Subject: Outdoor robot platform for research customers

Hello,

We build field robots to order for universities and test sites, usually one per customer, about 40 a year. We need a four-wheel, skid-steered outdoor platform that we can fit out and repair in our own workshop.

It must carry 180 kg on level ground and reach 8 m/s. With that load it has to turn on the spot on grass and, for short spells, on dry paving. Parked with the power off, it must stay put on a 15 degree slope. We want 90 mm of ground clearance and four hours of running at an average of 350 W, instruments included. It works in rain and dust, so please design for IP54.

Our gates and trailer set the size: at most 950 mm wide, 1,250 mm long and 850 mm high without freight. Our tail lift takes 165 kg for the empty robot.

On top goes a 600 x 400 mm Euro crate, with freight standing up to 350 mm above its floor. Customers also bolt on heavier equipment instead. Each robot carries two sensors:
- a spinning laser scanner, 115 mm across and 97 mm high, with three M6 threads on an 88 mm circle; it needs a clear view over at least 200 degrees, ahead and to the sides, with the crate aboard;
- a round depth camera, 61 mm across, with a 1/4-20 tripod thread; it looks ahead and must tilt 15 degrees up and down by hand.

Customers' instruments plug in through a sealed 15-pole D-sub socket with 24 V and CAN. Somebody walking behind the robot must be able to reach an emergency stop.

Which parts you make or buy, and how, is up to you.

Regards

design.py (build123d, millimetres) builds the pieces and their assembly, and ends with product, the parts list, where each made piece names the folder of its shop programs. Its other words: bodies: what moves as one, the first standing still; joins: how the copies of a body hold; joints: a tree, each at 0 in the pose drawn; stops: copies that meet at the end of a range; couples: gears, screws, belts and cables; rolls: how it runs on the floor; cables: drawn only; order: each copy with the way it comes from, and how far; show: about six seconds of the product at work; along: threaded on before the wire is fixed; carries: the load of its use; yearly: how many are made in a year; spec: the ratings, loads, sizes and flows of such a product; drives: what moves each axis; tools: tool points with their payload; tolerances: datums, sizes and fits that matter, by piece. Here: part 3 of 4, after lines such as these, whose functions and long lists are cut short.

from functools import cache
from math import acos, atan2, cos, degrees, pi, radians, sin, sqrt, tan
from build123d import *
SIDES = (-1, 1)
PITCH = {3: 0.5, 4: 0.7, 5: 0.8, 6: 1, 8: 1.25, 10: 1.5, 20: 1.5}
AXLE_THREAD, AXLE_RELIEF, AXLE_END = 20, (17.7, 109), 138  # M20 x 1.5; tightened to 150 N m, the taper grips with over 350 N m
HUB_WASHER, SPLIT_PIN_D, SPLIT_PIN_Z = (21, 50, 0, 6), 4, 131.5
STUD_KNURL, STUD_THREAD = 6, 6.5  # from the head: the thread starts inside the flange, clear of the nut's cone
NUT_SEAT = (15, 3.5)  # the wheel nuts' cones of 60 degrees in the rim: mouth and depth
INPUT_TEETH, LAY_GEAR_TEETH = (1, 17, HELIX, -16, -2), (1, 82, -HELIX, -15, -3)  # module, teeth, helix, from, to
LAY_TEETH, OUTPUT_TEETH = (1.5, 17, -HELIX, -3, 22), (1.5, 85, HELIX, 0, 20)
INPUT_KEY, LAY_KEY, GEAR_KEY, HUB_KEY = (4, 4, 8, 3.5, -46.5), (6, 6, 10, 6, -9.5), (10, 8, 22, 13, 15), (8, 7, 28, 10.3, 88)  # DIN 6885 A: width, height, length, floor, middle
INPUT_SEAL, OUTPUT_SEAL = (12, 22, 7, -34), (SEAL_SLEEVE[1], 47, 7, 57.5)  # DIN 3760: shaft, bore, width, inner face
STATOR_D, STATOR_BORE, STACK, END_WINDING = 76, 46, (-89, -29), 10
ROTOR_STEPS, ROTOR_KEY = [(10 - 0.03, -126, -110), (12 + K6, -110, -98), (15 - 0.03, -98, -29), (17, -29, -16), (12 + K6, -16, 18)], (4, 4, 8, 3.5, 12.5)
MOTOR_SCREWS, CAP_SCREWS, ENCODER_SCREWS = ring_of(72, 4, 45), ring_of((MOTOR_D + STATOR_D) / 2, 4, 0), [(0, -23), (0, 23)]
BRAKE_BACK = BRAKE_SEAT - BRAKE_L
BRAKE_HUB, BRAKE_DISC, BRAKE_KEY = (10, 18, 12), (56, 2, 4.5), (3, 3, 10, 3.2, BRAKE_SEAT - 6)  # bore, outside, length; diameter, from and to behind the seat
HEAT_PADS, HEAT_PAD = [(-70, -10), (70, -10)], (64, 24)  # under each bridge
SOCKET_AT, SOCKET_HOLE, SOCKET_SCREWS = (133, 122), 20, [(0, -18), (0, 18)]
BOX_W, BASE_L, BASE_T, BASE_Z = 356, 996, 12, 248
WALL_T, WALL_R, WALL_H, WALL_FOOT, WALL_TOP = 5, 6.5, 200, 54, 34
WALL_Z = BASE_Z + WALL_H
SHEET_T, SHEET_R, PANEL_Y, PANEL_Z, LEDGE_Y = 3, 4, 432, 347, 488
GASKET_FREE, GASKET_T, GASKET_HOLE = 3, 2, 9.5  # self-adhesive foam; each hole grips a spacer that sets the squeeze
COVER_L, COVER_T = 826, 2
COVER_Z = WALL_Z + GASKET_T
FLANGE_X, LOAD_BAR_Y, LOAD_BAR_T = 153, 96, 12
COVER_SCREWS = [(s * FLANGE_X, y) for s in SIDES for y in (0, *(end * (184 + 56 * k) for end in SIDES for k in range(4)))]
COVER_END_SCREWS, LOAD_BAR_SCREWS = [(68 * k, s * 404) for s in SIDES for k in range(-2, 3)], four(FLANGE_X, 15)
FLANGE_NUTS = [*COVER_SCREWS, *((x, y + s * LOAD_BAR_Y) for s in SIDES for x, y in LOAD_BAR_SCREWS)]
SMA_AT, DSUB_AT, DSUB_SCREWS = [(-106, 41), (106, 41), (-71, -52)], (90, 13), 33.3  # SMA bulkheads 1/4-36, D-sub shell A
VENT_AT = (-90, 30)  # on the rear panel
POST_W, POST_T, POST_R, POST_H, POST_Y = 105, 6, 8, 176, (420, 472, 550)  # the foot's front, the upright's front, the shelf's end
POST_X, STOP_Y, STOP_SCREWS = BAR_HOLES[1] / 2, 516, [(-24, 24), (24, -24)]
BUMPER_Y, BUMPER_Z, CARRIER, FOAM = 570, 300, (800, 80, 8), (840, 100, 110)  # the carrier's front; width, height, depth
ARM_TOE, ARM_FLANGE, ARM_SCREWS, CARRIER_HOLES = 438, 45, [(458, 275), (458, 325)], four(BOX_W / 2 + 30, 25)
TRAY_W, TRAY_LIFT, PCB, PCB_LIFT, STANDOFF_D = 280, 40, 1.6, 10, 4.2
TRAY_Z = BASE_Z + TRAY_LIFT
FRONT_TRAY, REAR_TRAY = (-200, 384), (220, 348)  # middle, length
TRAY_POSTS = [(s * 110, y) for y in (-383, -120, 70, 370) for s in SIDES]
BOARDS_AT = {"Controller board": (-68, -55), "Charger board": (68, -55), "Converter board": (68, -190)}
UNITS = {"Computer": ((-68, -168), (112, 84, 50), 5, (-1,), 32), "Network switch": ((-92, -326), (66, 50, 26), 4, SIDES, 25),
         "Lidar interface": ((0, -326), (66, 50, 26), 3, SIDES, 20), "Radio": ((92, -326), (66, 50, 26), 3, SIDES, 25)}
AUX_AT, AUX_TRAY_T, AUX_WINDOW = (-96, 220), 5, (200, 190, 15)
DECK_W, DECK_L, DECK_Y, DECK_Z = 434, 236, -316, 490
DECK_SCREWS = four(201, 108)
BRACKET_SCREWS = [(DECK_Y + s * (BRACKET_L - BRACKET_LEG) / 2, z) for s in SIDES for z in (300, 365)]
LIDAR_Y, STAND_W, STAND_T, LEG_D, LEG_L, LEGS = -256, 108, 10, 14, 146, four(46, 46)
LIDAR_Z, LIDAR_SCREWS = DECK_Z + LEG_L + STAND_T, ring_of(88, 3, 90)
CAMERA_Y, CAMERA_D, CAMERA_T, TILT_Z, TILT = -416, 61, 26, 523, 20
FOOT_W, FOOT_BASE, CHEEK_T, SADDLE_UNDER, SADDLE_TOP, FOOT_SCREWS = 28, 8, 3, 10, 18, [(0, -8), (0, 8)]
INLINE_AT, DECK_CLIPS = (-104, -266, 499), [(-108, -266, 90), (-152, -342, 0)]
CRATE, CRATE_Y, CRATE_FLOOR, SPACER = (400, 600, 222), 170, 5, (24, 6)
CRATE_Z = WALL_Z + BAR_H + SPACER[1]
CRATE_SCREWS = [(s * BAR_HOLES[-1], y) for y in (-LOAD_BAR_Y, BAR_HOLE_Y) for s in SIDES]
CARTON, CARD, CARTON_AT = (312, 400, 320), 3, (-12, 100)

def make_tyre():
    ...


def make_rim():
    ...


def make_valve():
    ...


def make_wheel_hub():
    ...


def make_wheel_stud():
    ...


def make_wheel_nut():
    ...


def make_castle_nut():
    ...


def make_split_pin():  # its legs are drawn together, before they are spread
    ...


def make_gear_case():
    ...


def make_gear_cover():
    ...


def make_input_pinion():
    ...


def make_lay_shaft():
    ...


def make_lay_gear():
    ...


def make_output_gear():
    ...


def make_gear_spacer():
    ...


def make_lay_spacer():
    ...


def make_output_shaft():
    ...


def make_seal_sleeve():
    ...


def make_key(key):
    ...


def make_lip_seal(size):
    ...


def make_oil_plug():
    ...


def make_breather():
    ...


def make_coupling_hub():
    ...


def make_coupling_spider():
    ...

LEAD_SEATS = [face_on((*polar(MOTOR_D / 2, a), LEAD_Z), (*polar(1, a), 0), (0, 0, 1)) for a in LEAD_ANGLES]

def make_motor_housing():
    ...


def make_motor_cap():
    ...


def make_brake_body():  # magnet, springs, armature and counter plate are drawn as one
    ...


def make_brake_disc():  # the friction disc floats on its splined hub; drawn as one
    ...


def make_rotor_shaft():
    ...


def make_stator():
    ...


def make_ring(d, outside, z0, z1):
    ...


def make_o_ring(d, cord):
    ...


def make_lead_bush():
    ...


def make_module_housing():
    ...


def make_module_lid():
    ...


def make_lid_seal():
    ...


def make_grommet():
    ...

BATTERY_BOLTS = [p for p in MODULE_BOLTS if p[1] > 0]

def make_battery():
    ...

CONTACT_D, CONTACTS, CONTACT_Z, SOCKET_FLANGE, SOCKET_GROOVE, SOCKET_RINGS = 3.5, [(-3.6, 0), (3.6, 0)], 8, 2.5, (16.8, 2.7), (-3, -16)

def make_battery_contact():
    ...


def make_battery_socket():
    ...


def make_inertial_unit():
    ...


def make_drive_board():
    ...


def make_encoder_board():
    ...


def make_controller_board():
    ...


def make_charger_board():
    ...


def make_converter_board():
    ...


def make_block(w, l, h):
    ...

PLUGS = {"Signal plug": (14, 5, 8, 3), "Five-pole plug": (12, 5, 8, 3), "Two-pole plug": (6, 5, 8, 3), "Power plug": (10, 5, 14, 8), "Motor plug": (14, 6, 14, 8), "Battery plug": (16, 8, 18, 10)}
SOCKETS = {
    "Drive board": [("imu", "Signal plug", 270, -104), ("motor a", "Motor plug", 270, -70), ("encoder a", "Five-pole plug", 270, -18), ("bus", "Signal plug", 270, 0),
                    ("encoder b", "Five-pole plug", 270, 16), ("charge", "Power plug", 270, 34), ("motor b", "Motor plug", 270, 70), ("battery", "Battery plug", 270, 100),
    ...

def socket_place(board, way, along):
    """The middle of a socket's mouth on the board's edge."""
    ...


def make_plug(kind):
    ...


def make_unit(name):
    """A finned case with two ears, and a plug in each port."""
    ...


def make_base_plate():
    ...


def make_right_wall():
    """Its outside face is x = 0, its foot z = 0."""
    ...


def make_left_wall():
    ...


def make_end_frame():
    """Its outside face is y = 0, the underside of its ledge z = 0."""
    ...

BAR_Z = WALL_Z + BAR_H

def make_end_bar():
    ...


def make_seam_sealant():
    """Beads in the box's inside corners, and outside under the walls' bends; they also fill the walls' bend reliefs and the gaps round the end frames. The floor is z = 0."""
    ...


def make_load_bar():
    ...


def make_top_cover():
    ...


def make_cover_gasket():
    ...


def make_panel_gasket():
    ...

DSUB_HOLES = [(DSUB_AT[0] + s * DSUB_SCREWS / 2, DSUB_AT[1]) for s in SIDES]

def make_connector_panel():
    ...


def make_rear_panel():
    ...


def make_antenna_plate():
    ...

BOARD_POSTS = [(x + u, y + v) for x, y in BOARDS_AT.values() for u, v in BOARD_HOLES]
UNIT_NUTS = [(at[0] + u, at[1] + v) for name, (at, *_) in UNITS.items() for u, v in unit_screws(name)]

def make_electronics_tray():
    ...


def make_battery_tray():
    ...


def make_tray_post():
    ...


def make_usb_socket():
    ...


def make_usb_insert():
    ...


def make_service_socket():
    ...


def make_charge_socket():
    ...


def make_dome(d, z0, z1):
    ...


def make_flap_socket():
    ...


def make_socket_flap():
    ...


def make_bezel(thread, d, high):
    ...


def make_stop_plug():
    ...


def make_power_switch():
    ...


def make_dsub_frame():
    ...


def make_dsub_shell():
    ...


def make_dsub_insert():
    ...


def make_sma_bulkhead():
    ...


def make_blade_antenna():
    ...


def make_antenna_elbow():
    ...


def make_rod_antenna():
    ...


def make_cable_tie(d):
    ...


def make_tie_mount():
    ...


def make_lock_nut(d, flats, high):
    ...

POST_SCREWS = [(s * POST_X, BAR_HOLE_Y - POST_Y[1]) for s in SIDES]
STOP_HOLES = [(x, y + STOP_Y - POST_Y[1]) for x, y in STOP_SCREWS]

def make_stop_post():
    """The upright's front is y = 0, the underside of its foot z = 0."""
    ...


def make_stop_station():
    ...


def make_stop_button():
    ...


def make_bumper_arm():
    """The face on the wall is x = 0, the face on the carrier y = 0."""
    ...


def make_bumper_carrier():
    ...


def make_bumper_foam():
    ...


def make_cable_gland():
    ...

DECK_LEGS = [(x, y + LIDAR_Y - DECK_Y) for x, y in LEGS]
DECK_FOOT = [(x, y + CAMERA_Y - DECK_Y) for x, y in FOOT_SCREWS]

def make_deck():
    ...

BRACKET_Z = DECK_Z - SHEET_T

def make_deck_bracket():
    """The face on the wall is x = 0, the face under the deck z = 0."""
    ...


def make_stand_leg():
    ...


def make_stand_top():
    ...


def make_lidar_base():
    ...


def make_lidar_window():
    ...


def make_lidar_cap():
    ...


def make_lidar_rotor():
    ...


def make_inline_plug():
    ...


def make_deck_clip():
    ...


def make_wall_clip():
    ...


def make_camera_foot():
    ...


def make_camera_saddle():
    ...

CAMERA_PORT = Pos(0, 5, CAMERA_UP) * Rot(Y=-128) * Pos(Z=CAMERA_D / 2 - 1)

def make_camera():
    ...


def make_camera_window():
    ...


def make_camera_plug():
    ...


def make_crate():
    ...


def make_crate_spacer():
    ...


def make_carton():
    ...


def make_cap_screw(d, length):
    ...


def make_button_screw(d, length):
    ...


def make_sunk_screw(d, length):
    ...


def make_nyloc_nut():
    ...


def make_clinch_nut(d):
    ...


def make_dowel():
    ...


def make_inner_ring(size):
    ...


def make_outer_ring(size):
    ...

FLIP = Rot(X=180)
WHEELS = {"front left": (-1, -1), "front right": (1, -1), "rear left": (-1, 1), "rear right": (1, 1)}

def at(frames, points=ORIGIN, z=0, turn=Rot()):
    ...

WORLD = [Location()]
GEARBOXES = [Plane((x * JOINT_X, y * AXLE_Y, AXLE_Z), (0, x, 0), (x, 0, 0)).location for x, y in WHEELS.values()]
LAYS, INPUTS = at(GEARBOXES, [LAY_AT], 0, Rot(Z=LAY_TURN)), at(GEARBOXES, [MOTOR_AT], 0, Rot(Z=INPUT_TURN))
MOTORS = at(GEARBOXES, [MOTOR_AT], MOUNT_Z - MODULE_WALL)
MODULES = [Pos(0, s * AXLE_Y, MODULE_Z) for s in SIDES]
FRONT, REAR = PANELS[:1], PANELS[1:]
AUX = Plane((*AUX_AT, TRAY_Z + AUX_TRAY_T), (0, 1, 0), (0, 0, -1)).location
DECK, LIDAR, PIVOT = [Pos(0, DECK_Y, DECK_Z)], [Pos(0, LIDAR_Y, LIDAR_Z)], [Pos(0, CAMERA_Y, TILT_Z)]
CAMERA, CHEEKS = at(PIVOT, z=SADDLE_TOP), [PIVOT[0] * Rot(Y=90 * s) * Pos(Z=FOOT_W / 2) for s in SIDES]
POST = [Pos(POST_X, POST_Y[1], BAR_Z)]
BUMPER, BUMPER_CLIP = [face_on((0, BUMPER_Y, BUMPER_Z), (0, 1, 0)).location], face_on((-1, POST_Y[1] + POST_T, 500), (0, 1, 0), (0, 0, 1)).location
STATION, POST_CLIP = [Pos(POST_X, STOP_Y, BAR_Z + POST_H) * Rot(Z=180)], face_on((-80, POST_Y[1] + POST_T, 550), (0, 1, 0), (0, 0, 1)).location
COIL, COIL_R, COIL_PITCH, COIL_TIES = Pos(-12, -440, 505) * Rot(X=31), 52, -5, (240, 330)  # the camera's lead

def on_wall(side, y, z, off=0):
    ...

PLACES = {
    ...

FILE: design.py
    "Payload socket screw": at(FRONT, DSUB_HOLES, -SHEET_T, FLIP),
    "Vent plug": at(REAR, [VENT_AT]),
    "Stop post": POST, "Post screw": at(POST, POST_SCREWS, POST_T),
    "Stop station": STATION, "Emergency stop button": STATION, "Station screw": at(POST, STOP_HOLES, POST_H - POST_T, FLIP),
    "Bumper carrier": BUMPER, "Bumper foam": BUMPER, "Carrier screw": at(BUMPER, CARRIER_HOLES, -WALL_T, FLIP),
    "Bumper arm": [Pos(s * BOX_W / 2, BUMPER_Y, BUMPER_Z) * Rot(Y=90 - 90 * s) for s in SIDES],
    "Bumper screw": [on_wall(s, y, z, WALL_T) for s in SIDES for y, z in ARM_SCREWS],
    "Bumper nut": [on_wall(s, y, z, -WALL_T) * FLIP for s in SIDES for y, z in ARM_SCREWS],
    "Tray post": at(WORLD, TRAY_POSTS, BASE_Z),
    "Electronics tray": [Pos(0, FRONT_TRAY[0], TRAY_Z)], "Battery tray": [Pos(0, REAR_TRAY[0], TRAY_Z)],
    "Tray screw": [*at(WORLD, TRAY_POSTS[:4], TRAY_Z + SHEET_T), *at(WORLD, TRAY_POSTS[4:], TRAY_Z + AUX_TRAY_T)],
    "Board standoff": at(WORLD, BOARD_POSTS, TRAY_Z),
    **{name: at(WORLD, [place], TRAY_Z + PCB_LIFT) for name, place in BOARDS_AT.items()},
    "Board screw": at(WORLD, BOARD_POSTS, TRAY_Z + PCB_LIFT + PCB),
    **{name: at(WORLD, [unit[0]], TRAY_Z + SHEET_T) for name, unit in UNITS.items()},
    "Unit nut": at(WORLD, UNIT_NUTS, TRAY_Z, FLIP),
    "Unit screw": at(WORLD, UNIT_NUTS, TRAY_Z + SHEET_T + 3),
    "Battery nut": at([AUX], BATTERY_BOLTS, AUX_TRAY_T),
    "Cover gasket": at(WORLD, z=WALL_Z), "Top cover": at(WORLD, z=COVER_Z),
    "Cover spacer": at(WORLD, [*FLANGE_NUTS, *COVER_END_SCREWS], WALL_Z),
    "Cover screw": at(WORLD, [*COVER_SCREWS, *COVER_END_SCREWS], COVER_Z + COVER_T),
    "Load bar": at(WORLD, [(0, s * LOAD_BAR_Y) for s in SIDES], COVER_Z + COVER_T),
    "Deck bracket": [Pos(s * BOX_W / 2, DECK_Y, BRACKET_Z) * Rot(Z=90 - 90 * s) for s in SIDES],
    "Bracket screw": [on_wall(s, y, z, SHEET_T) for s in SIDES for y, z in BRACKET_SCREWS],
    "Deck": at(DECK, z=-SHEET_T),
    "Deck screw": at(DECK, DECK_SCREWS), "Deck nut": at(DECK, DECK_SCREWS, -2 * SHEET_T, FLIP),
    "Stand leg": at(DECK, DECK_LEGS), "Stand top": at(LIDAR, z=-STAND_T),
    "Stand top screw": at(LIDAR, LEGS), "Stand foot screw with thread lock": at(DECK, DECK_LEGS, -SHEET_T, FLIP),
    "Lidar base": LIDAR, "Lidar window": LIDAR, "Lidar cap": LIDAR, "Lidar rotor": LIDAR,
    "Lidar screw": at(LIDAR, LIDAR_SCREWS, -STAND_T, FLIP),
    "Inline plug": [Pos(*INLINE_AT) * Rot(Y=90)],
    "Deck clip": [Pos(x, y, DECK_Z) * Rot(Z=turn) for x, y, turn in DECK_CLIPS],
    "Camera foot": PIVOT, "Camera saddle": PIVOT,
    "Foot screw with thread lock": at(DECK, DECK_FOOT, -SHEET_T, FLIP),
    "Tilt spring washer": CHEEKS, "Tilt screw with thread lock": at(CHEEKS, z=0.5),
    "Tripod screw": at(PIVOT, z=SADDLE_UNDER, turn=FLIP),
    "Camera": CAMERA, "Camera window": CAMERA, "Camera plug": at(CAMERA, turn=CAMERA_PORT),
    "Coil tie": [COIL * Rot(Z=angle) * Pos(COIL_R, 0, COIL_PITCH * (angle + 180) / 360) * Rot(X=90) for angle in COIL_TIES],
    "Crate spacer": at(WORLD, CRATE_SCREWS, BAR_Z),
    "Crate": [Pos(0, CRATE_Y, CRATE_Z)],
    "Crate screw": at(WORLD, CRATE_SCREWS, CRATE_Z + CRATE_FLOOR),
    "Carton": at(WORLD, [CARTON_AT], CRATE_Z + CRATE_FLOOR),
}
PLACES["Antenna tie"] = at(PLACES["Rod antenna"], z=127)
PLACES["Socket screw"] = at(PLACES["Battery socket"], SOCKET_SCREWS, SOCKET_FLANGE)
PLACES["Battery contact"] = at(PLACES["Battery socket"], CONTACTS)
PLACES["Socket O-ring"] = [socket * Pos(Z=z) for socket in PLACES["Battery socket"] for z in SOCKET_RINGS]
PLACES["Inertial unit screw"] = at(PLACES["Inertial unit"], SOCKET_SCREWS, 2)
PLACES["Battery screw"] = at(PLACES["Battery"], BATTERY_BOLTS, -40, FLIP)
PLACES["Load bar screw"] = at(PLACES["Load bar"], LOAD_BAR_SCREWS, LOAD_BAR_T)
PLUGS_ON, MOUTHS = {}, {}
for board_name, sockets in SOCKETS.items():
    for number, board_place in enumerate(PLACES[board_name], 1):
        for socket_name, kind, way, along in sockets:
            PLACES.setdefault(kind, []).append(board_place * Pos(*socket_place(board_name, way, along), PCB) * Rot(Z=way))
            PLUGS_ON.setdefault(f"{board_name}-{number}", []).append(f"{kind}-{len(PLACES[kind])}")
            MOUTHS[f"{board_name}-{number}", socket_name] = PLACES[kind][-1] * Pos(PLUGS[kind][3], 0, PLUGS[kind][1] / 2) * Rot(Y=90)


def placed(name, piece):
    return [place * piece for place in PLACES[name]]


if __name__ == "__main__":
    assembly = Compound(children=[
        *placed("Base plate", make_base_plate()),  # Base plate
        *placed("Module bolt", make_cap_screw(6, 30)),  # Module bolt
        *placed("Module housing", make_module_housing()),  # Module housing
        *placed("Module lid", make_module_lid()),  # Module lid
        *placed("Lid seal", make_lid_seal()),  # Lid seal
        *placed("Module dowel", make_dowel()),  # Module dowel
        *placed("Grommet", make_grommet()),  # Grommet
        *placed("Drive board", make_drive_board()),  # Drive board
        *placed("Thermal pad", make_block(HEAT_PAD[0] - 4, HEAT_PAD[1] - 4, 1.2)),  # Thermal pad
        *placed("Drive board screw", make_cap_screw(3, 6)),  # Drive board screw
        *placed("Battery socket", make_battery_socket()),  # Battery socket
        *placed("Battery contact", make_battery_contact()),  # Battery contact
        *placed("Socket O-ring", make_o_ring(SOCKET_GROOVE[0], 2)),  # Socket O-ring
        *placed("Socket screw", make_cap_screw(3, 6)),  # Socket screw
        *placed("Inertial unit", make_inertial_unit()),  # Inertial unit
        *placed("Inertial unit screw", make_cap_screw(3, 6)),  # Inertial unit screw
        *placed("Battery", make_battery()),  # Battery
        *placed("Battery screw", make_cap_screw(6, 50)),  # Battery screw
        *placed("Motor housing", make_motor_housing()),  # Motor housing
        *placed("Motor cap", make_motor_cap()),  # Motor cap
        *placed("Motor stator", make_stator()),  # Motor stator
        *placed("Motor rotor", make_ring(15, STATOR_BORE - 1, *STACK)),  # Motor rotor
        *placed("Rotor shaft", make_rotor_shaft()),  # Rotor shaft
        *placed("Wave spring", make_ring(22, 27.6, 0, 2)),  # Wave spring
        *placed("Encoder magnet", make_ring(0, 6, 0, 2.5)),  # Encoder magnet
        *placed("Encoder board", make_encoder_board()),  # Encoder board
        *placed("Encoder screw", make_cap_screw(3, 8)),  # Encoder screw
        *placed("Motor cap screw", make_cap_screw(3, 12)),  # Motor cap screw
        *placed("Brake body", make_brake_body()),  # Brake body
        *placed("Brake disc", make_brake_disc()),  # Brake disc
        *placed("Tail key", make_key(BRAKE_KEY)),  # Tail key
        *placed("Brake screw", make_cap_screw(3, 25)),  # Brake screw
        *placed("Lead grommet", make_lead_bush()),  # Lead grommet
        *placed("Pilot O-ring", make_o_ring(52, 2)),  # Pilot O-ring
        *placed("Small sealing washer", make_ring(5.1, 9, 0, 1)),  # Small sealing washer
        *placed("Motor screw", make_cap_screw(5, 16)),  # Motor screw
        *placed("Coupling hub", make_coupling_hub()),  # Coupling hub
        *placed("Coupling spider", make_coupling_spider()),  # Coupling spider
        *placed("Rotor key", make_key(ROTOR_KEY)),  # Rotor key
        *placed("Input key", make_key(INPUT_KEY)),  # Input key
        *placed("Lay key", make_key(LAY_KEY)),  # Lay key
        *placed("Gear key", make_key(GEAR_KEY)),  # Gear key
        *placed("Hub key", make_key(HUB_KEY)),  # Hub key
        *placed("Gear case", make_gear_case()),  # Gear case
        *placed("Gear cover", make_gear_cover()),  # Gear cover
        *placed("Input pinion", make_input_pinion()),  # Input pinion
        *placed("Lay shaft", make_lay_shaft()),  # Lay shaft
        *placed("Lay gear", make_lay_gear()),  # Lay gear
        *placed("Output shaft", make_output_shaft()),  # Output shaft
        *placed("Output gear", make_output_gear()),  # Output gear
        *placed("Gear spacer", make_gear_spacer()),  # Gear spacer
        *placed("Lay spacer", make_lay_spacer()),  # Lay spacer
        *placed("Seal sleeve", make_seal_sleeve()),  # Seal sleeve
        *placed("Output bearing inner ring", make_inner_ring(6205)),  # Output bearing inner ring
        *placed("Output bearing outer ring", make_outer_ring(6205)),  # Output bearing outer ring
        *placed("Wheel bearing inner ring", make_inner_ring(6206)),  # Wheel bearing inner ring
        *placed("Wheel bearing outer ring", make_outer_ring(6206)),  # Wheel bearing outer ring
        *placed("Lay bearing inner ring", make_inner_ring(6202)),  # Lay bearing inner ring
        *placed("Lay bearing outer ring", make_outer_ring(6202)),  # Lay bearing outer ring
        *placed("Input bearing inner ring", make_inner_ring(6001)),  # Input bearing inner ring
        *placed("Input bearing outer ring", make_outer_ring(6001)),  # Input bearing outer ring
        *placed("Motor bearing inner ring", make_inner_ring(6001)),  # Motor bearing inner ring
        *placed("Motor bearing outer ring", make_outer_ring(6001)),  # Motor bearing outer ring
        *placed("Input seal", make_lip_seal(INPUT_SEAL)),  # Input seal
        *placed("Output seal", make_lip_seal(OUTPUT_SEAL)),  # Output seal
        *placed("Case dowel", make_dowel()),  # Case dowel

        *placed("Case screw", make_cap_screw(5, 16)),  # Case screw
        *placed("Oil plug", make_oil_plug()),  # Oil plug
        *placed("Breather", make_breather()),  # Breather
        *placed("Gearbox bolt", make_cap_screw(8, 90)),  # Gearbox bolt
        *placed("Wheel hub", make_wheel_hub()),  # Wheel hub
        *placed("Wheel stud", make_wheel_stud()),  # Wheel stud
        *placed("Hub washer", make_ring(*HUB_WASHER)),  # Hub washer
        *placed("Hub nut", make_castle_nut()),  # Hub nut
        *placed("Split pin", make_split_pin()),  # Split pin
        *placed("Rim", make_rim()),  # Rim
        *placed("Tyre", make_tyre()),  # Tyre
        *placed("Valve", make_valve()),  # Valve
        *placed("Wheel nut", make_wheel_nut()),  # Wheel nut
        *placed("Left wall", make_left_wall()),  # Left wall
        *placed("Right wall", make_right_wall()),  # Right wall
        *placed("Wall screw", make_button_screw(6, 16)),  # Wall screw
        *placed("Flange nut", make_clinch_nut(5)),  # Flange nut
        *placed("Wall nut", make_clinch_nut(6)),  # Wall nut
        *placed("Cable gland", make_cable_gland()),  # Cable gland
        *placed("Gland nut", make_lock_nut(16, 20, 4)),  # Gland nut
        *placed("Wall clip", make_wall_clip()),  # Wall clip
        *placed("End frame", make_end_frame()),  # End frame
        *placed("Ledge screw with thread lock", make_button_screw(6, 12)),  # Ledge screw with thread lock
        *placed("Frame screw with thread lock", make_button_screw(5, 12)),  # Frame screw with thread lock
        *placed("End bar", make_end_bar()),  # End bar
        *placed("Bar screw", make_cap_screw(6, 20)),  # Bar screw
        *placed("Seam sealant", make_seam_sealant()),  # Seam sealant
        *placed("Panel gasket", make_panel_gasket()),  # Panel gasket
        *placed("Panel spacer", make_ring(5.3, 10, 0, GASKET_T)),  # Panel spacer
        *placed("Connector panel", make_connector_panel()),  # Connector panel
        *placed("Rear panel", make_rear_panel()),  # Rear panel
        *placed("Panel nut", make_clinch_nut(5)),  # Panel nut
        *placed("Antenna plate", make_antenna_plate()),  # Antenna plate
        *placed("Tie mount", make_tie_mount()),  # Tie mount
        *placed("Panel screw", make_button_screw(5, 12)),  # Panel screw
        *placed("Long panel screw", make_button_screw(5, 16)),  # Long panel screw
        *placed("USB socket", make_usb_socket()),  # USB socket
        *placed("USB insert", make_usb_insert()),  # USB insert
        *placed("Service socket", make_service_socket()),  # Service socket
        *placed("Charge socket", make_charge_socket()),  # Charge socket
        *placed("Cap rivet", make_dome(11, 24, 28)),  # Cap rivet
        *placed("Camera socket", make_flap_socket()),  # Camera socket
        *placed("Clear flap", make_socket_flap()),  # Clear flap
        *placed("Network socket", make_flap_socket()),  # Network socket
        *placed("Black flap", make_socket_flap()),  # Black flap
        *placed("Stop socket", make_bezel(12, 21, 4)),  # Stop socket
        *placed("Stop plug", make_stop_plug()),  # Stop plug
        *placed("Green lamp", make_bezel(12, 17, 4)),  # Green lamp
        *placed("Green lens", make_dome(11, 4, 8)),  # Green lens
        *placed("Red lamp", make_bezel(12, 17, 4)),  # Red lamp
        *placed("Red lens", make_dome(11, 4, 8)),  # Red lens
        *placed("Power switch", make_power_switch()),  # Power switch
        *placed("Charge lamp", make_bezel(6.35, 8, 3)),  # Charge lamp
        *placed("Large lock nut", make_lock_nut(20, 24, 4)),  # Large lock nut
        *placed("Small lock nut", make_lock_nut(12, 15, 3)),  # Small lock nut
        *placed("Bulkhead nut", make_lock_nut(6.35, 9, 2.5)),  # Bulkhead nut
        *placed("Antenna bulkhead", make_sma_bulkhead()),  # Antenna bulkhead
        *placed("Blade antenna", make_blade_antenna()),  # Blade antenna
        *placed("Antenna elbow", make_antenna_elbow()),  # Antenna elbow
        *placed("Rod antenna", make_rod_antenna()),  # Rod antenna
        *placed("Antenna tie", make_cable_tie(9.1)),  # Antenna tie
        *placed("Payload socket", make_dsub_frame()),  # Payload socket
        *placed("Payload socket shell", make_dsub_shell()),  # Payload socket shell
        *placed("Payload socket insert", make_dsub_insert()),  # Payload socket insert
        *placed("Payload socket screw", make_cap_screw(3, 8)),  # Payload socket screw
        *placed("Stop post", make_stop_post()),  # Stop post
        *placed("Post screw", make_sunk_screw(6, 16)),  # Post screw
        *placed("Stop station", make_stop_station()),  # Stop station
        *placed("Emergency stop button", make_stop_button()),  # Emergency stop button
        *placed("Station screw", make_button_screw(5, 16)),  # Station screw
        *placed("Bumper carrier", make_bumper_carrier()),  # Bumper carrier
        *placed("Bumper foam", make_bumper_foam()),  # Bumper foam
        *placed("Carrier screw", make_button_screw(5, 12)),  # Carrier screw
        *placed("Bumper arm", make_bumper_arm()),  # Bumper arm
        *placed("Bumper screw", make_cap_screw(6, 20)),  # Bumper screw
        *placed("Bumper nut", make_nyloc_nut()),  # Bumper nut
        *placed("Vent plug", make_bezel(12, 17, 6)),  # Vent plug
        *placed("Tray post", make_tray_post()),  # Tray post
        *placed("Electronics tray", make_electronics_tray()),  # Electronics tray
        *placed("Battery tray", make_battery_tray()),  # Battery tray
        *placed("Tray screw", make_button_screw(6, 12)),  # Tray screw
        *placed("Board standoff", make_ring(3, STANDOFF_D, 0, PCB_LIFT)),  # Board standoff
        *placed("Controller board", make_controller_board()),  # Controller board
        *placed("Charger board", make_charger_board()),  # Charger board
        *placed("Converter board", make_converter_board()),  # Converter board
        *placed("Board screw", make_cap_screw(3, 6)),  # Board screw
        *placed("Signal plug", make_plug("Signal plug")),  # Signal plug
        *placed("Five-pole plug", make_plug("Five-pole plug")),  # Five-pole plug
        *placed("Two-pole plug", make_plug("Two-pole plug")),  # Two-pole plug
        *placed("Power plug", make_plug("Power plug")),  # Power plug
        *placed("Motor plug", make_plug("Motor plug")),  # Motor plug
        *placed("Battery plug", make_plug("Battery plug")),  # Battery plug
        *placed("Computer", make_unit("Computer")),  # Computer
        *placed("Network switch", make_unit("Network switch")),  # Network switch
        *placed("Lidar interface", make_unit("Lidar interface")),  # Lidar interface
        *placed("Radio", make_unit("Radio")),  # Radio
        *placed("Unit nut", make_clinch_nut(5)),  # Unit nut
        *placed("Unit screw", make_button_screw(5, 10)),  # Unit screw
        *placed("Battery nut", make_clinch_nut(6)),  # Battery nut
        *placed("Cover gasket", make_cover_gasket()),  # Cover gasket
        *placed("Cover spacer", make_ring(5.3, 10, 0, GASKET_T)),  # Cover spacer
        *placed("Top cover", make_top_cover()),  # Top cover
        *placed("Cover screw", make_button_screw(5, 12)),  # Cover screw
        *placed("Load bar", make_load_bar()),  # Load bar
        *placed("Load bar screw", make_sunk_screw(5, 25)),  # Load bar screw
        *placed("Deck bracket", make_deck_bracket()),  # Deck bracket
        *placed("Bracket screw", make_cap_screw(6, 12)),  # Bracket screw
        *placed("Deck", make_deck()),  # Deck
        *placed("Deck screw", make_button_screw(6, 20)),  # Deck screw
        *placed("Deck nut", make_nyloc_nut()),  # Deck nut
        *placed("Stand leg", make_stand_leg()),  # Stand leg
        *placed("Stand top", make_stand_top()),  # Stand top
        *placed("Stand top screw", make_button_screw(5, 20)),  # Stand top screw
        *placed("Stand foot screw with thread lock", make_button_screw(5, 12)),  # Stand foot screw with thread lock
        *placed("Lidar base", make_lidar_base()),  # Lidar base
        *placed("Lidar window", make_lidar_window()),  # Lidar window
        *placed("Lidar cap", make_lidar_cap()),  # Lidar cap
        *placed("Lidar rotor", make_lidar_rotor()),  # Lidar rotor
        *placed("Lidar screw", make_button_screw(6, 16)),  # Lidar screw
        *placed("Inline plug", make_inline_plug()),  # Inline plug
        *placed("Deck clip", make_deck_clip()),  # Deck clip
        *placed("Camera foot", make_camera_foot()),  # Camera foot
        *placed("Camera saddle", make_camera_saddle()),  # Camera saddle
        *placed("Foot screw with thread lock", make_cap_screw(5, 10)),  # Foot screw with thread lock
        *placed("Tilt spring washer", make_ring(4.2, 8, 0, 0.5)),  # Tilt spring washer
        *placed("Tilt screw with thread lock", make_button_screw(4, 8)),  # Tilt screw with thread lock
        *placed("Tripod screw", make_cap_screw(6.35, 12.7)),  # Tripod screw
        *placed("Camera", make_camera()),  # Camera
        *placed("Camera window", make_camera_window()),  # Camera window
        *placed("Camera plug", make_camera_plug()),  # Camera plug
        *placed("Coil tie", make_cable_tie(9.6)),  # Coil tie
        *placed("Crate spacer", make_crate_spacer()),  # Crate spacer
        *placed("Crate", make_crate()),  # Crate
        *placed("Crate screw", make_sunk_screw(6, 20)),  # Crate screw
        *placed("Carton", make_carton()),  # Carton
    ])


# The pieces

AL6061, AL5052, CAST, STAINLESS = "aluminium 6061-T6", "aluminium 5052-H32", "aluminium A356", "stainless steel 304"  # the castings' T6 treatment is no step of its own
GEAR_STEEL, SHAFT_STEEL, GREY, DARK = "case-hardening steel 16MnCr5", "alloy steel 42CrMo4", "#969ba3 paint", "#38363a paint"
FINE = {20: 1, 12: 0.75, 10: 1, 6.35: 0.706}
MOTOR_KIT = "frameless brushless servo motor 76 x 60, two windings with a thermistor each, 72 V, 3.2 N m rated, 6.4 N m and 1.9 kW peak, 7000 rpm"
BRAKE = "spring-applied brake 71 x 19 with keyed hub and encoder seat, 3.2 N m, released by 72 V 15 W, 7000 rpm"
COUPLING = "jaw coupling size 14, bores 12 with keyways, 12.5 N m"
ATV_WHEEL = "ATV wheel: tubeless tyre 21 x 7-10 on a rim 10 x 5.5"
SCANNER = "spinning lidar with its motor and encoder, 40 lines, 24 V 18 W"
DEPTH_CAMERA = "depth camera 61 x 26 with USB lead, 5 V 3.5 W"
STOP = "emergency stop station, two opening contacts, 24 V 3 A"
SAFETY_BUMPER = "foam safety bumper 840 x 100 x 110 on a carrier plate, two opening contacts, 24 V, switches within 15 mm and gives 45 more"
DSUB = "sealed D-sub socket, 15 poles"
BLIND_MATE = "blind-mate power connector, 2 poles, 100 V 40 A, with 4 signal contacts"
# The output shaft lies above the oil: its bearings are sealed and greased for life, and its seal's lip is packed with grease
OUTPUT_BEARING, WHEEL_BEARING = "deep groove ball bearing 6205-2RS, 25 x 52 x 15", "deep groove ball bearing 6206-2RS, 30 x 62 x 16"


def made(material, finish):
    return {"material": material, "finish": finish}


def standard(name):
    return {"bought": name, "finish": STAINLESS, "material": STAINLESS}


def bought(name, finish, material, grams, **more):
    return {"bought": name, "finish": finish, "material": material, "grams": grams, **more}


def thread(d, pitch, z0, z1, place=(0, 0), male=True):
    return {"male": male, "d": d, "pitch": pitch, "from": [*place, z0], "to": [*place, z1]}


def feather_key(key):
    return bought("parallel key DIN 6885 A {} x {} x {}".format(*key), "steel", "steel C45", round(key[0] * key[1] * key[2] * 0.0073, 1))


def panel_part(name, finish, d, grams):
    return bought(name, finish, "PBT-GF30" if "plastic" in finish else "zinc", grams, threads=[thread(d, FINE[d], 0, -15)])


def lock_nut(d, pitch, high):
    return bought(f"panel nut {d} x {pitch}", STAINLESS, STAINLESS, round(d * high / 18, 1), threads=[thread(d, pitch, 0, high, male=False)])


# Screws go into tapped metal and clinch nuts with medium thread lock, which also seals the holes that lead into the box
PIECES = {
    "Base plate": made(AL6061, "aluminium"),
    "Module bolt": standard("ISO4762 M6x30"),
    "Module housing": made(CAST, "aluminium"),
    "Module lid": made(AL5052, "aluminium"),
    "Lid seal": bought("O-ring 430 x 2", "black rubber", "rubber NBR", 5),
    "Module dowel": standard("ISO2338 5x24"),
    "Grommet": bought("slit cable grommet 5 x 16 x 3", "black rubber", "rubber EPDM", 1),
    "Drive board": made("FR4", "green plastic"),
    "Thermal pad": bought("self-adhesive thermal pad 60 x 20 x 1.2, 5 W/mK", "grey plastic", "silicone", 4),
    "Drive board screw": standard("ISO4762 M3x6"),
    "Battery socket": bought(BLIND_MATE, "black plastic", "PBT-GF30", 15),
    "Battery contact": bought(BLIND_MATE, "gold", "phosphor bronze", 7),
    "Socket O-ring": bought("O-ring 16 x 2", "black rubber", "rubber NBR", 0.2),
    "Socket screw": standard("ISO4762 M3x6"),
    "Inertial unit": bought("IMU, 6 axes, 3.3 V 0.1 W, UART", "black plastic", AL6061, 25),
    "Inertial unit screw": standard("ISO4762 M3x6"),
    "Battery": bought("LiFePO4 battery pack 73 V 5.2 Ah 380 Wh, sealed, with BMS protection, fuse and thermistor, CAN, and a keyed output switch with precharge", "black plastic", "PC-ABS V0", 5100),
    "Battery screw": standard("ISO4762 M6x50"),
    "Motor housing": made(AL6061, "aluminium"),
    "Motor cap": made(AL6061, "aluminium"),
    "Motor stator": bought(MOTOR_KIT, "copper", "electrical steel M270-35A", 1350),
    "Motor rotor": bought(MOTOR_KIT, "steel", "electrical steel M270-35A", 630),
    "Rotor shaft": made("stainless steel 303", "stainless steel"),  # non-magnetic, for the encoder
    "Wave spring": bought("wave spring 22 x 27.6, 3.5 free, 60 N at 2", "steel", "spring steel", 2),
    "Encoder magnet": {"bought": "MAGNET 6x2.5"},  # magnetised across its diameter
    "Encoder board": made("FR4", "green plastic"),
    "Encoder screw": standard("ISO4762 M3x8"),
    "Motor cap screw": standard("ISO4762 M3x12"),
    "Brake body": bought(BRAKE, "zinc steel", "mild steel S235", 385, threads=[thread(3, PITCH[3], BRAKE_BACK, BRAKE_BACK + 8, place, False) for place in ENCODER_SCREWS]),
    "Brake disc": bought(BRAKE, "steel", "steel C45", 30),
    "Tail key": feather_key(BRAKE_KEY),
    "Brake screw": standard("ISO4762 M3x25"),
    "Lead grommet": bought("cable bush 8.5 x 11 x 7", "black rubber", "silicone", 1),
    "Pilot O-ring": bought("O-ring 52 x 2", "black rubber", "rubber NBR", 1),
    "Small sealing washer": bought("bonded seal for M5, 9 x 1, with NBR lip", STAINLESS, STAINLESS, 0.3),  # drawn without its lip
    "Motor screw": standard("ISO4762 M5x16"),
    "Coupling hub": bought(COUPLING, "aluminium", AL6061, 21),
    "Coupling spider": bought(COUPLING, "red plastic", "TPU", 6),
    "Rotor key": feather_key(ROTOR_KEY),
    "Input key": feather_key(INPUT_KEY),
    "Lay key": feather_key(LAY_KEY),
    "Gear key": feather_key(GEAR_KEY),
    "Hub key": feather_key(HUB_KEY),
    "Gear case": made(CAST, "aluminium"),
    "Gear cover": made(CAST, "#55595e paint"),
    "Input pinion": made(GEAR_STEEL, "blackened steel"),
    "Lay shaft": made(GEAR_STEEL, "blackened steel"),
    "Lay gear": made(GEAR_STEEL, "blackened steel"),
    "Output shaft": made(SHAFT_STEEL, "zinc steel"),
    "Output gear": made(GEAR_STEEL, "blackened steel"),
    "Gear spacer": made("steel C45", "steel"),
    "Lay spacer": made("steel C45", "steel"),
    "Seal sleeve": bought("hardened inner ring for shaft seals, IR 30 x 35 x 13", "steel", "bearing steel 100Cr6", 25),  # pressed on with retaining compound, which seals its bore
    # The balls and the cage of each bearing are part of its outer ring
    "Output bearing inner ring": bought(OUTPUT_BEARING, "steel", "bearing steel 100Cr6", 45),
    "Output bearing outer ring": bought(OUTPUT_BEARING, "steel", "bearing steel 100Cr6", 85),
    "Wheel bearing inner ring": bought(WHEEL_BEARING, "steel", "bearing steel 100Cr6", 65),
    "Wheel bearing outer ring": bought(WHEEL_BEARING, "steel", "bearing steel 100Cr6", 135),
    "Lay bearing inner ring": {"bought": "BEARING 6202"},
    "Lay bearing outer ring": {"bought": "BEARING 6202"},
    "Input bearing inner ring": {"bought": "BEARING 6001"},
    "Input bearing outer ring": {"bought": "BEARING 6001"},
    "Motor bearing inner ring": {"bought": "BEARING 6001"},
    "Motor bearing outer ring": {"bought": "BEARING 6001"},
    "Input seal": bought("shaft seal DIN 3760 A 12 x 22 x 7", "black rubber", "rubber NBR", 4),
    "Output seal": bought("shaft seal DIN 3760 A 35 x 47 x 7", "black rubber", "rubber NBR", 13),
    "Case dowel": standard("ISO2338 5x24"),
    "Case screw": standard("ISO4762 M5x16"),
    "Oil plug": bought("screw plug DIN 908 M10 x 1 with sealing ring", STAINLESS, STAINLESS, 8, threads=[thread(10, FINE[10], 0, -8)]),  # the ring and the gear oil are not drawn
    "Breather": bought("breather plug M10 x 1 with splash cap and sealing ring", STAINLESS, STAINLESS, 16, threads=[thread(10, FINE[10], 0, -8)]),
    "Gearbox bolt": standard("ISO4762 M8x90"),  # A2-70, 20 N m; thread sealant shuts its hole in the module
    "Wheel hub": made("steel C45", "zinc steel"),
    "Wheel stud": bought("knurled wheel stud M10 x 28, class 10.9", "zinc steel", "bolt steel 23MnB4", 23, threads=[thread(10, 1.5, STUD_THREAD, 28)]),
    "Hub washer": bought("hardened washer DIN 6340, 21 x 50 x 6", "zinc steel", "steel C45", 76),
    "Hub nut": bought("castle nut DIN 935 M20 x 1.5, class 8", "zinc steel", "bolt steel 23MnB4", 70, threads=[thread(AXLE_THREAD, PITCH[AXLE_THREAD], 0, 22, male=False)]),
    "Split pin": bought("split pin ISO 1234 4 x 36", "zinc steel", "mild steel S235", 4),
    "Rim": bought(ATV_WHEEL, "black paint", "steel DC01", 2700),
    "Tyre": bought(ATV_WHEEL, "black rubber", "rubber NR", 4500),
    "Valve": bought(ATV_WHEEL, "black rubber", "rubber EPDM", 9),
    "Wheel nut": bought("wheel nut M10 with 60 degree cone, class 10", "zinc steel", "bolt steel 23MnB4", 17, threads=[thread(10, 1.5, -NUT_SEAT[1], 12, male=False)]),  # 50 N m
    "Left wall": made(AL5052, GREY),
    "Right wall": made(AL5052, GREY),
    "Wall screw": standard("ISO7380 M6x16"),
    "Flange nut": standard("CLINCH M5"),
    "Wall nut": standard("CLINCH M6"),
    "Cable gland": bought("cable gland M16 x 1.5, IP68", "black plastic", "PA6", 8, threads=[thread(16, 1.5, 0, -10)]),
    "Gland nut": lock_nut(16, 1.5, 4),
    "Wall clip": bought("self-adhesive cable clip 16 x 16, UV stabilised", "black plastic", "PA6", 1),
    "End frame": made(AL5052, GREY),
    "Ledge screw with thread lock": standard("ISO7380 M6x12"),
    "Frame screw with thread lock": standard("ISO7380 M5x12"),
    "End bar": made(AL6061, GREY),
    "Bar screw": standard("ISO4762 M6x20"),
    "Seam sealant": bought("neutral-cure silicone sealant, from the cartridge", "#969ba3 plastic", "silicone", 65),
    "Panel gasket": made("foam", "black rubber"),  # closed-cell EPDM
    "Panel spacer": bought("spacer ring 5.3 x 10 x 2", "aluminium", AL6061, 0.3),
    "Connector panel": made(AL5052, GREY),
    "Rear panel": made(AL5052, GREY),
    "Panel nut": standard("CLINCH M5"),
    "Antenna plate": made(AL5052, "aluminium"),
    "Tie mount": bought("cable tie saddle 23 x 16, UV stabilised", "white plastic", "PA6", 2),
    "Panel screw": standard("ISO7380 M5x12"),
    "Long panel screw": standard("ISO7380 M5x16"),
    "USB socket": panel_part("sealed USB socket with square flange", "brass", 20, 30),
    "USB insert": bought("sealed USB socket with square flange", "black plastic", "PBT-GF30", 2),
    "Service socket": panel_part("sealed Ethernet socket with screw cap", "chrome", 20, 35),
    "Charge socket": panel_part("sealed charge socket, 6 poles, 100 V 10 A, with cap and strap", "black plastic", 20, 45),
    "Cap rivet": bought("sealed charge socket, 6 poles, 100 V 10 A, with cap and strap", "brass", "brass C260", 3),
    "Camera socket": panel_part("USB 3 feed-through socket with flap", "black plastic", 20, 25),
    "Clear flap": bought("USB 3 feed-through socket with flap", "#c3cce0 plastic", "PC", 3),  # both flaps and the sockets' caps open; drawn fixed
    "Network socket": panel_part("Ethernet feed-through socket with flap", "black plastic", 20, 25),
    "Black flap": bought("Ethernet feed-through socket with flap", "black plastic", "PC", 3),
    "Stop socket": panel_part("stop loop socket and plug, 4 poles", "black plastic", 12, 8),
    "Stop plug": bought("stop loop socket and plug, 4 poles", "#dde3ee plastic", "PC", 8),
    "Green lamp": panel_part("green LED panel lamp 12 V 0.2 W", "black plastic", 12, 5),
    "Green lens": bought("green LED panel lamp 12 V 0.2 W", "#58e018 plastic", "PC", 1),
    "Red lamp": panel_part("red LED panel lamp 12 V 0.2 W", "black plastic", 12, 5),
    "Red lens": bought("red LED panel lamp 12 V 0.2 W", "#d8262c plastic", "PC", 1),
    "Power switch": panel_part("sealed toggle switch 125 V 3 A", "chrome", 12, 20),  # its lever is drawn fixed
    "Charge lamp": panel_part("LED panel lamp 2 V 0.01 W", "#cfd8cc plastic", 6.35, 2),
    "Large lock nut": lock_nut(20, FINE[20], 4),
    "Small lock nut": lock_nut(12, FINE[12], 3),
    "Bulkhead nut": lock_nut(6.35, FINE[6.35], 2.5),
    "Antenna bulkhead": bought("SMA bulkhead jack 1/4-36", "gold", STAINLESS, 6, threads=[thread(6.35, FINE[6.35], 0, -12), thread(6.35, FINE[6.35], 3, 9)]),
    "Blade antenna": bought("blade antenna 2.4 and 5 GHz, SMA", "black plastic", "ASA", 22, threads=[thread(6.35, FINE[6.35], 3, 10, male=False)]),
    "Antenna elbow": bought("rod antenna 868 MHz with SMA elbow", "brass", "brass C360", 15, threads=[thread(6.35, FINE[6.35], 3, 10, male=False)]),
    "Rod antenna": bought("rod antenna 868 MHz with SMA elbow", "black plastic", "ASA", 18),
    "Antenna tie": bought("cable tie 2.5 x 100, UV stabilised", "black plastic", "PA6", 0.2),
    "Payload socket": bought(DSUB, "black plastic", "PBT-GF30", 14, threads=[thread(3, 0.5, 0, 7, (s * DSUB_SCREWS / 2, 0), False) for s in SIDES]),
    "Payload socket shell": bought(DSUB, "chrome", STAINLESS, 7),
    "Payload socket insert": bought(DSUB, "#d8363c plastic", "PBT-GF30", 2),
    "Payload socket screw": standard("ISO4762 M3x8"),
    "Stop post": made(AL5052, GREY),
    "Post screw": standard("ISO10642 M6x16"),
    "Stop station": bought(STOP, "yellow plastic", "PC", 130, threads=[thread(5, 0.8, 0, 11, place, False) for place in STOP_SCREWS]),
    "Emergency stop button": bought(STOP, "red plastic", "PC", 30),  # it latches down and twists free; drawn fixed
    "Station screw": standard("ISO7380 M5x16"),
    "Bumper carrier": bought(SAFETY_BUMPER, "aluminium", AL6061, 1380, threads=[thread(5, 0.8, 0, CARRIER[2], place, False) for place in CARRIER_HOLES]),
    "Bumper foam": bought(SAFETY_BUMPER, "black rubber", "foam", 1300),
    "Carrier screw": standard("ISO7380 M5x12"),
    "Bumper arm": made(AL5052, GREY),
    "Bumper screw": standard("ISO4762 M6x20"),
    "Bumper nut": standard("ISO7040 M6"),
    "Vent plug": panel_part("membrane vent plug, IP67", "black plastic", 12, 3),
    "Tray post": bought("hexagon standoff M6 x 40, male and female", STAINLESS, STAINLESS, 27, threads=[thread(6, 1, 0, -10), thread(6, 1, TRAY_LIFT, TRAY_LIFT - 12, male=False)]),
    "Electronics tray": made(AL5052, "aluminium"),
    "Battery tray": made(AL5052, "aluminium"),
    "Tray screw": standard("ISO7380 M6x12"),
    "Board standoff": standard("STANDOFF M3x10"),
    "Controller board": made("FR4", "green plastic"),
    "Charger board": made("FR4", "green plastic"),
    "Converter board": made("FR4", "green plastic"),
    "Board screw": standard("ISO4762 M3x6"),
    # Only the socket is soldered, and the plug pulls out of it; each pair is one piece
    "Signal plug": bought("JST PH socket and plug, 6 poles, 2 A", "white plastic", "PA6", 1),
    "Five-pole plug": bought("JST PH socket and plug, 5 poles, 2 A", "white plastic", "PA6", 1),
    "Two-pole plug": bought("JST PH socket and plug, 2 poles, 100 V 2 A", "white plastic", "PA6", 0.5),
    "Power plug": bought("XT30PW socket and plug, 2 poles, 15 A", "yellow plastic", "PA6", 3),
    "Motor plug": bought("MR30PW socket and plug, 3 poles, 15 A, 30 A peak", "yellow plastic", "PA6", 4),
    "Battery plug": bought("XT60PW socket and plug, 2 poles, 30 A, 60 A peak", "yellow plastic", "PA6", 8),
    "Computer": bought("fanless computer with USB, Ethernet and RS-232, 12 V 25 W", "dark grey paint", AL6061, 700),
    "Network switch": bought("Ethernet hub, 7 ports, 12 V 3 W", "blue paint", AL6061, 130),
    "Lidar interface": bought("sensor interface box 24 V 1 W", "black paint", AL6061, 120),
    "Radio": bought("radio router with three antenna jacks, 24 V 6 W", "grey paint", AL6061, 130),
    "Unit nut": standard("CLINCH M5"),
    "Unit screw": standard("ISO7380 M5x10"),
    "Battery nut": standard("CLINCH M6"),
    "Cover gasket": made("foam", "black rubber"),  # closed-cell EPDM
    "Cover spacer": bought("spacer ring 5.3 x 10 x 2", "aluminium", AL6061, 0.3),
    "Top cover": made(AL5052, "black paint"),
    "Cover screw": standard("ISO7380 M5x12"),
    "Load bar": made(AL6061, GREY),
    "Load bar screw": standard("ISO10642 M5x25"),  # thread sealant on these and on the cover screws shuts the flange nuts
    "Deck bracket": made(AL5052, "aluminium"),
    "Bracket screw": standard("ISO4762 M6x12"),
    "Deck": made(AL5052, "aluminium"),
    "Deck screw": standard("ISO7380 M6x20"),
    "Deck nut": standard("ISO7040 M6"),
    "Stand leg": made(AL6061, DARK),
    "Stand top": made(AL6061, DARK),
    "Stand top screw": standard("ISO7380 M5x20"),
    "Stand foot screw with thread lock": standard("ISO7380 M5x12"),
    "Lidar base": bought(SCANNER, "aluminium", AL6061, 520, threads=[thread(6, 1, 0, 8, place, False) for place in LIDAR_SCREWS]),
    "Lidar window": bought(SCANNER, "#0b3550 plastic", "PC", 105),
    "Lidar cap": bought(SCANNER, "aluminium", AL6061, 105),
    "Lidar rotor": bought(SCANNER, "black plastic", AL6061, 720),
    "Lidar screw": standard("ISO7380 M6x16"),
    "Inline plug": bought("push-pull inline plug and socket, 16 poles", "chrome", "brass C360", 95),
    "Deck clip": bought("self-adhesive twist-lock cable clip, UV stabilised", "white plastic", "PA6", 1),
    "Camera foot": made(AL6061, "aluminium"),
    "Camera saddle": made(AL6061, "aluminium"),
    "Foot screw with thread lock": standard("ISO4762 M5x10"),
    "Tilt spring washer": bought("disc spring washer DIN 2093 A 8, 0.6 free, 135 N at 0.5", STAINLESS, "stainless spring steel 301", 0.12),
    "Tilt screw with thread lock": standard("ISO7380 M4x8"),  # locked in the saddle, so that tilting cannot work it loose
    "Tripod screw": bought("socket screw 1/4-20 x 1/2", STAINLESS, STAINLESS, 6, threads=[thread(6.35, 1.27, 0, -12.7)]),
    "Camera": bought(DEPTH_CAMERA, "aluminium", AL6061, 88, threads=[thread(6.35, 1.27, 0, 7, male=False)]),
    "Camera window": bought(DEPTH_CAMERA, "black plastic", "PC", 7),
    "Camera plug": bought(DEPTH_CAMERA, "black plastic", "PVC", 5),
    "Coil tie": bought("cable tie 2.5 x 100, UV stabilised", "black plastic", "PA6", 0.2),
    "Crate spacer": made(AL6061, "aluminium"),
    "Crate": bought("Euro crate 600 x 400 x 220, UV stabilised", "#e01e24 plastic", "PP", 2200),
    "Crate screw": standard("ISO10642 M6x20"),
    "Carton": bought("carton 312 x 400 x 320", "#b8976c paint", "card", 600, prop=True),
}
for piece_name, entry in PIECES.items():
    if "bought" not in entry:
        entry["folder"] = piece_name.lower().replace(" ", "_")


def copies(names, part=0, of=1):
    """The copies of these pieces; with part and of, that share of them."""
    found = []
    for name in names.split(", "):
        count = len(PLACES[name]) // of
        found += [f"{name}-{part * count + k + 1}" for k in range(count)]
    return found


def point(frame, x=0, y=0, z=0):
    return (frame * Pos(x, y, z)).position


def axis_of(frame, x=0, y=0, z=1):
    return [round(v, 6) for v in point(frame, x, y, z) - frame.position]


def toward(start, end):
    return [round(v, 6) for v in (end.position - start.position).normalized()]


def put(names, way=None, travel=60, **more):
    return {"put": names, "from": way, "travel": travel, **more} if way else {"put": names}


def group(name, steps, way=None, travel=60, **more):
    return [{"group": name, "steps": steps}, put([f"@{name}"], way, travel, **more)]


def joined(names, host, how):
    return [[name, host, how] for name in names]


def socket_group(k, way):
    rings = copies("Socket O-ring", k, 5)
    return group(f"socket {k + 1}", [put(copies("Battery socket, Battery contact", k, 5)), *(put([ring], [-v for v in way], 35) for ring in rings)], way, 70)


def board_group(board, way, travel):
    return group(board.lower(), [put([board]), put(PLUGS_ON[board], way, 15)], way, travel)


# Bodies, joints and the order of assembly

ABOVE, BELOW, AHEAD, BEHIND = [0, 0, 1], [0, 0, -1], [0, -1, 0], [0, 1, 0]
BODIES = {"chassis": ["Base plate-1"], "lidar rotor": ["Lidar rotor-1"], "camera": copies("Camera saddle, Tilt spring washer, Tilt screw with thread lock, Tripod screw, Camera, Camera window, Camera plug")}
JOINTS = [{"name": "lidar", "type": "hinge", "on": "chassis", "moves": "lidar rotor", "at": [0, LIDAR_Y, LIDAR_Z + 40], "axis": ABOVE},
          {"name": "camera tilt", "type": "hinge", "on": "chassis", "moves": "camera", "at": [0, CAMERA_Y, TILT_Z], "axis": [1, 0, 0], "range": [-TILT, TILT], "holds_by": ["Tilt spring washer-1", "Camera foot-1"]}]
DRIVES = [{"joint": "lidar", "by": ["Lidar base-1", "Lidar rotor-1"], "rated": 0.03, "peak": 0.1, "speed": 7200}]  # its motor is inside the unit; torques estimated
JOINS = [join for board, plugs in PLUGS_ON.items() for join in joined(plugs, board, "solder")]
COUPLES, MOTOR_STEPS, GEARBOX_STEPS, WHEEL_STEPS = [], [], [], []

for index, (wheel, (side, _)) in enumerate(WHEELS.items()):

    def own(names):
        return copies(names, index, len(WHEELS))

    def bearing(name, k):
        return [own(f"{name} bearing {ring} ring")[k] for ring in ("inner", "outer")]

    out, inward, gearbox, lay, pinion = [side, 0, 0], [-side, 0, 0], GEARBOXES[index], LAYS[index], INPUTS[index]
    BODIES[f"{wheel} wheel"] = own("Output shaft, Output gear, Gear spacer, Seal sleeve, Gear key, Output bearing inner ring, Wheel bearing inner ring, Hub key, Wheel hub, Wheel stud, Hub washer, Hub nut, Split pin, Rim, Tyre, Valve, Wheel nut")
    BODIES[f"{wheel} lay shaft"] = own("Lay shaft, Lay gear, Lay spacer, Lay key, Lay bearing inner ring")
    BODIES[f"{wheel} rotor"] = own("Rotor shaft, Motor rotor, Encoder magnet, Motor bearing inner ring, Tail key, Brake disc, Rotor key, Coupling hub, Coupling spider, Input key, Input pinion, Input bearing inner ring")
    JOINTS += [{"name": f"{wheel} {name}", "type": "hinge", "on": "chassis", "moves": f"{wheel} {name}", "at": frame.position, "axis": [1, 0, 0]} for name, frame in (("wheel", gearbox), ("lay shaft", lay), ("rotor", pinion))]
    COUPLES += [{"follows": f"{wheel} lay shaft", "drive": f"{wheel} wheel", "ratio": -OUTPUT_TEETH[1] / LAY_TEETH[1], "between": own("Lay shaft, Output gear")},
                {"follows": f"{wheel} rotor", "drive": f"{wheel} lay shaft", "ratio": -LAY_GEAR_TEETH[1] / INPUT_TEETH[1], "between": own("Input pinion, Lay gear")}]
    DRIVES.append({"joint": f"{wheel} wheel", "by": own("Motor stator, Motor rotor"), "rated": 72, "peak": 140, "speed": 1740, "brake": True})
    # Keys, dowels, lip seals and rubber bushes are tight by their own oversize, and drawn at their nominal size
    for names, host in (("Output gear, Output bearing inner ring, Wheel bearing inner ring, Seal sleeve, Gear key, Hub key", "Output shaft"), ("Lay gear, Lay bearing inner ring, Lay key", "Lay shaft"), ("Input bearing inner ring, Input key", "Input pinion"),
                        ("Motor bearing inner ring, Rotor key, Tail key", "Rotor shaft"), ("Wheel stud", "Wheel hub"), ("Input seal, Case dowel", "Gear case"), ("Output seal", "Gear cover"), ("Lead grommet", "Motor housing")):
        JOINS += joined(own(names), *own(host), "press")
    # The hubs of coupling and brake sit on keys, with retaining compound
    JOINS += [[*own("Motor stator, Motor housing"), "glue"], *joined(own("Motor rotor, Encoder magnet, Brake disc"), *own("Rotor shaft"), "glue"), *([*pair, "glue"] for pair in zip(own("Coupling hub"), own("Rotor shaft, Input pinion")))]
    JOINS.append([*own("Gear cover, Gear case"), "glue"])  # flange sealant, which only seals: the screws hold the cover

    MOTOR_STEPS.append([
        {"group": f"{wheel} motor", "steps": [
            put(own("Motor housing")), put(own("Motor stator"), inward, 100),
            *(put([bush], axis_of(MOTORS[index] * seat.location), 12) for bush, seat in zip(own("Lead grommet"), LEAD_SEATS)),
            *group(f"{wheel} rotor", [put(own("Rotor shaft")), put(own("Motor rotor"), inward, 90), put(bearing("Motor", 0), inward, 25), put(bearing("Motor", 1), out, 45),
                                      put(own("Encoder magnet"), inward, 10), put(own("Rotor key, Tail key"), axis_of(pinion, 1, 0, 0), 15)], inward, 130),
            *group(f"{wheel} motor cap", [put(own("Motor cap")), put(own("Wave spring"), out, 15)], inward, 25), put(own("Motor cap screw"), inward, 25),
            put(own("Brake body, Brake disc"), inward, 25), put(own("Brake screw"), inward, 30),
            *board_group(*own("Encoder board"), inward, 15), put(own("Encoder screw"), inward, 15), put(own("Coupling hub")[:1], out, 20)]},
        {"put": [f"@{wheel} motor"], "path": [[-side * 33, 0, 0], [0, 0, 110]]}, put(own("Small sealing washer"), out, 15), put(own("Motor screw"), out, 30), put(own("Coupling spider, Pilot O-ring"), out, 25)])
    GEARBOX_STEPS.append([
        *group(f"{wheel} gearbox", [
            put(own("Gear case")), put(own("Input seal, Case dowel"), out, 45),
            # Each shaft gets both its bearings under the press; the three are meshed on the bench, and lowered into the case together
            *group(f"{wheel} gear set", [
                *group(f"{wheel} lay", [put(own("Lay shaft")), put(own("Lay key"), axis_of(lay, 1, 0, 0), 15), put(own("Lay gear"), inward, 35), put(own("Lay spacer"), inward, 20),
                                        put(bearing("Lay", 0), inward, 20), put(bearing("Lay", 1), out, 20)]),
                *group(f"{wheel} input", [put(own("Input pinion")), put(bearing("Input", 0), inward, 40), put(bearing("Input", 1), out, 20)], toward(lay, pinion), 20),
                *group(f"{wheel} output", [put(own("Output shaft")), put(own("Gear key"), axis_of(gearbox, 1, 0, 0), 15), put(own("Output gear"), out, 145), put(bearing("Output", 0), inward, 20),
                                           put(own("Gear spacer"), out, 115), put(bearing("Wheel", 0), out, 105), put(own("Seal sleeve"), out, 90)], toward(lay, gearbox), 20)], out, 90),
            *group(f"{wheel} cover", [put(own("Gear cover")), put(own("Output seal"), inward, 70)], out, 145), put(own("Case screw, Oil plug, Breather"), out, 30),
            {"put": own("Input key"), "path": [axis_of(pinion, 4, 0, 0), [-side * 35, 0, 0]]}, put(own("Coupling hub")[1:], inward, 35)], out, 40),
        put(own("Gearbox bolt"), out, 100)])
    WHEEL_STEPS += [put(own("Hub key"), axis_of(gearbox, 1, 0, 0), 15), *group(f"{wheel} hub", [put(own("Wheel hub")), put(own("Wheel stud"), inward, 35)], out, 70),
                    put(own("Hub washer"), out, 35), put(own("Hub nut"), out, 35), put(own("Split pin"), axis_of(gearbox, 0, -1, 0), 45), put(own("Rim, Tyre, Valve"), out, 140), put(own("Wheel nut"), out, 90)]

JOINS += joined(copies("Module lid"), "Base plate-1", "glue")  # bedded in sealant and clamped by the module bolts; it stays when its module is let down
ORDER = [put(["Base plate-1"]), put(copies("Module lid"), BELOW), put(copies("Grommet"), ABOVE, 25)]
for index, (wall, side) in enumerate((("Left wall-1", -1), ("Right wall-1", 1))):
    JOINS += joined(copies("Flange nut, Wall nut", index, 2), wall, "press")
    gland = [put(copies("Cable gland, Wall clip")[:-2], [side, 0, 0], 20), put(["Gland nut-1"], [-side, 0, 0], 20)] * (side < 0)
    ORDER += group(wall.lower(), [put([wall]), put(copies("Flange nut", index, 2), BELOW, 10), put(copies("Wall nut", index, 2), [-side, 0, 0], 10), *gland,
                                  *(put(copies(name, index, 2), [side, 0, 0], 20) for name in ("Deck bracket", "Bracket screw"))], ABOVE, 130)
ORDER.append(put(copies("Wall screw"), ABOVE, 220))
for index, end in enumerate(("front", "rear")):

    def own(names):
        return copies(names, index, len(MODULES))

    JOINS += joined(own("Thermal pad"), *own("Module housing"), "glue") + joined(own("Module dowel"), *own("Module housing"), "press")
    ORDER += group(f"{end} module", [
        put(own("Module housing")), *(step for k in (2 * index, 2 * index + 1) for step in MOTOR_STEPS[k] + GEARBOX_STEPS[k]), put(own("Thermal pad"), ABOVE),
        *(step for board in own("Drive board") for step in board_group(board, ABOVE, 60)), *socket_group(2 * index, ABOVE), *socket_group(2 * index + 1, ABOVE), put(own("Inertial unit"), ABOVE),
        put([*own("Drive board screw, Inertial unit screw"), *copies("Socket screw")[4 * index:4 * index + 4]], ABOVE), put(own("Lid seal, Module dowel"), ABOVE)], BELOW, 260)
ORDER.append(put(copies("Module bolt"), ABOVE, 240))
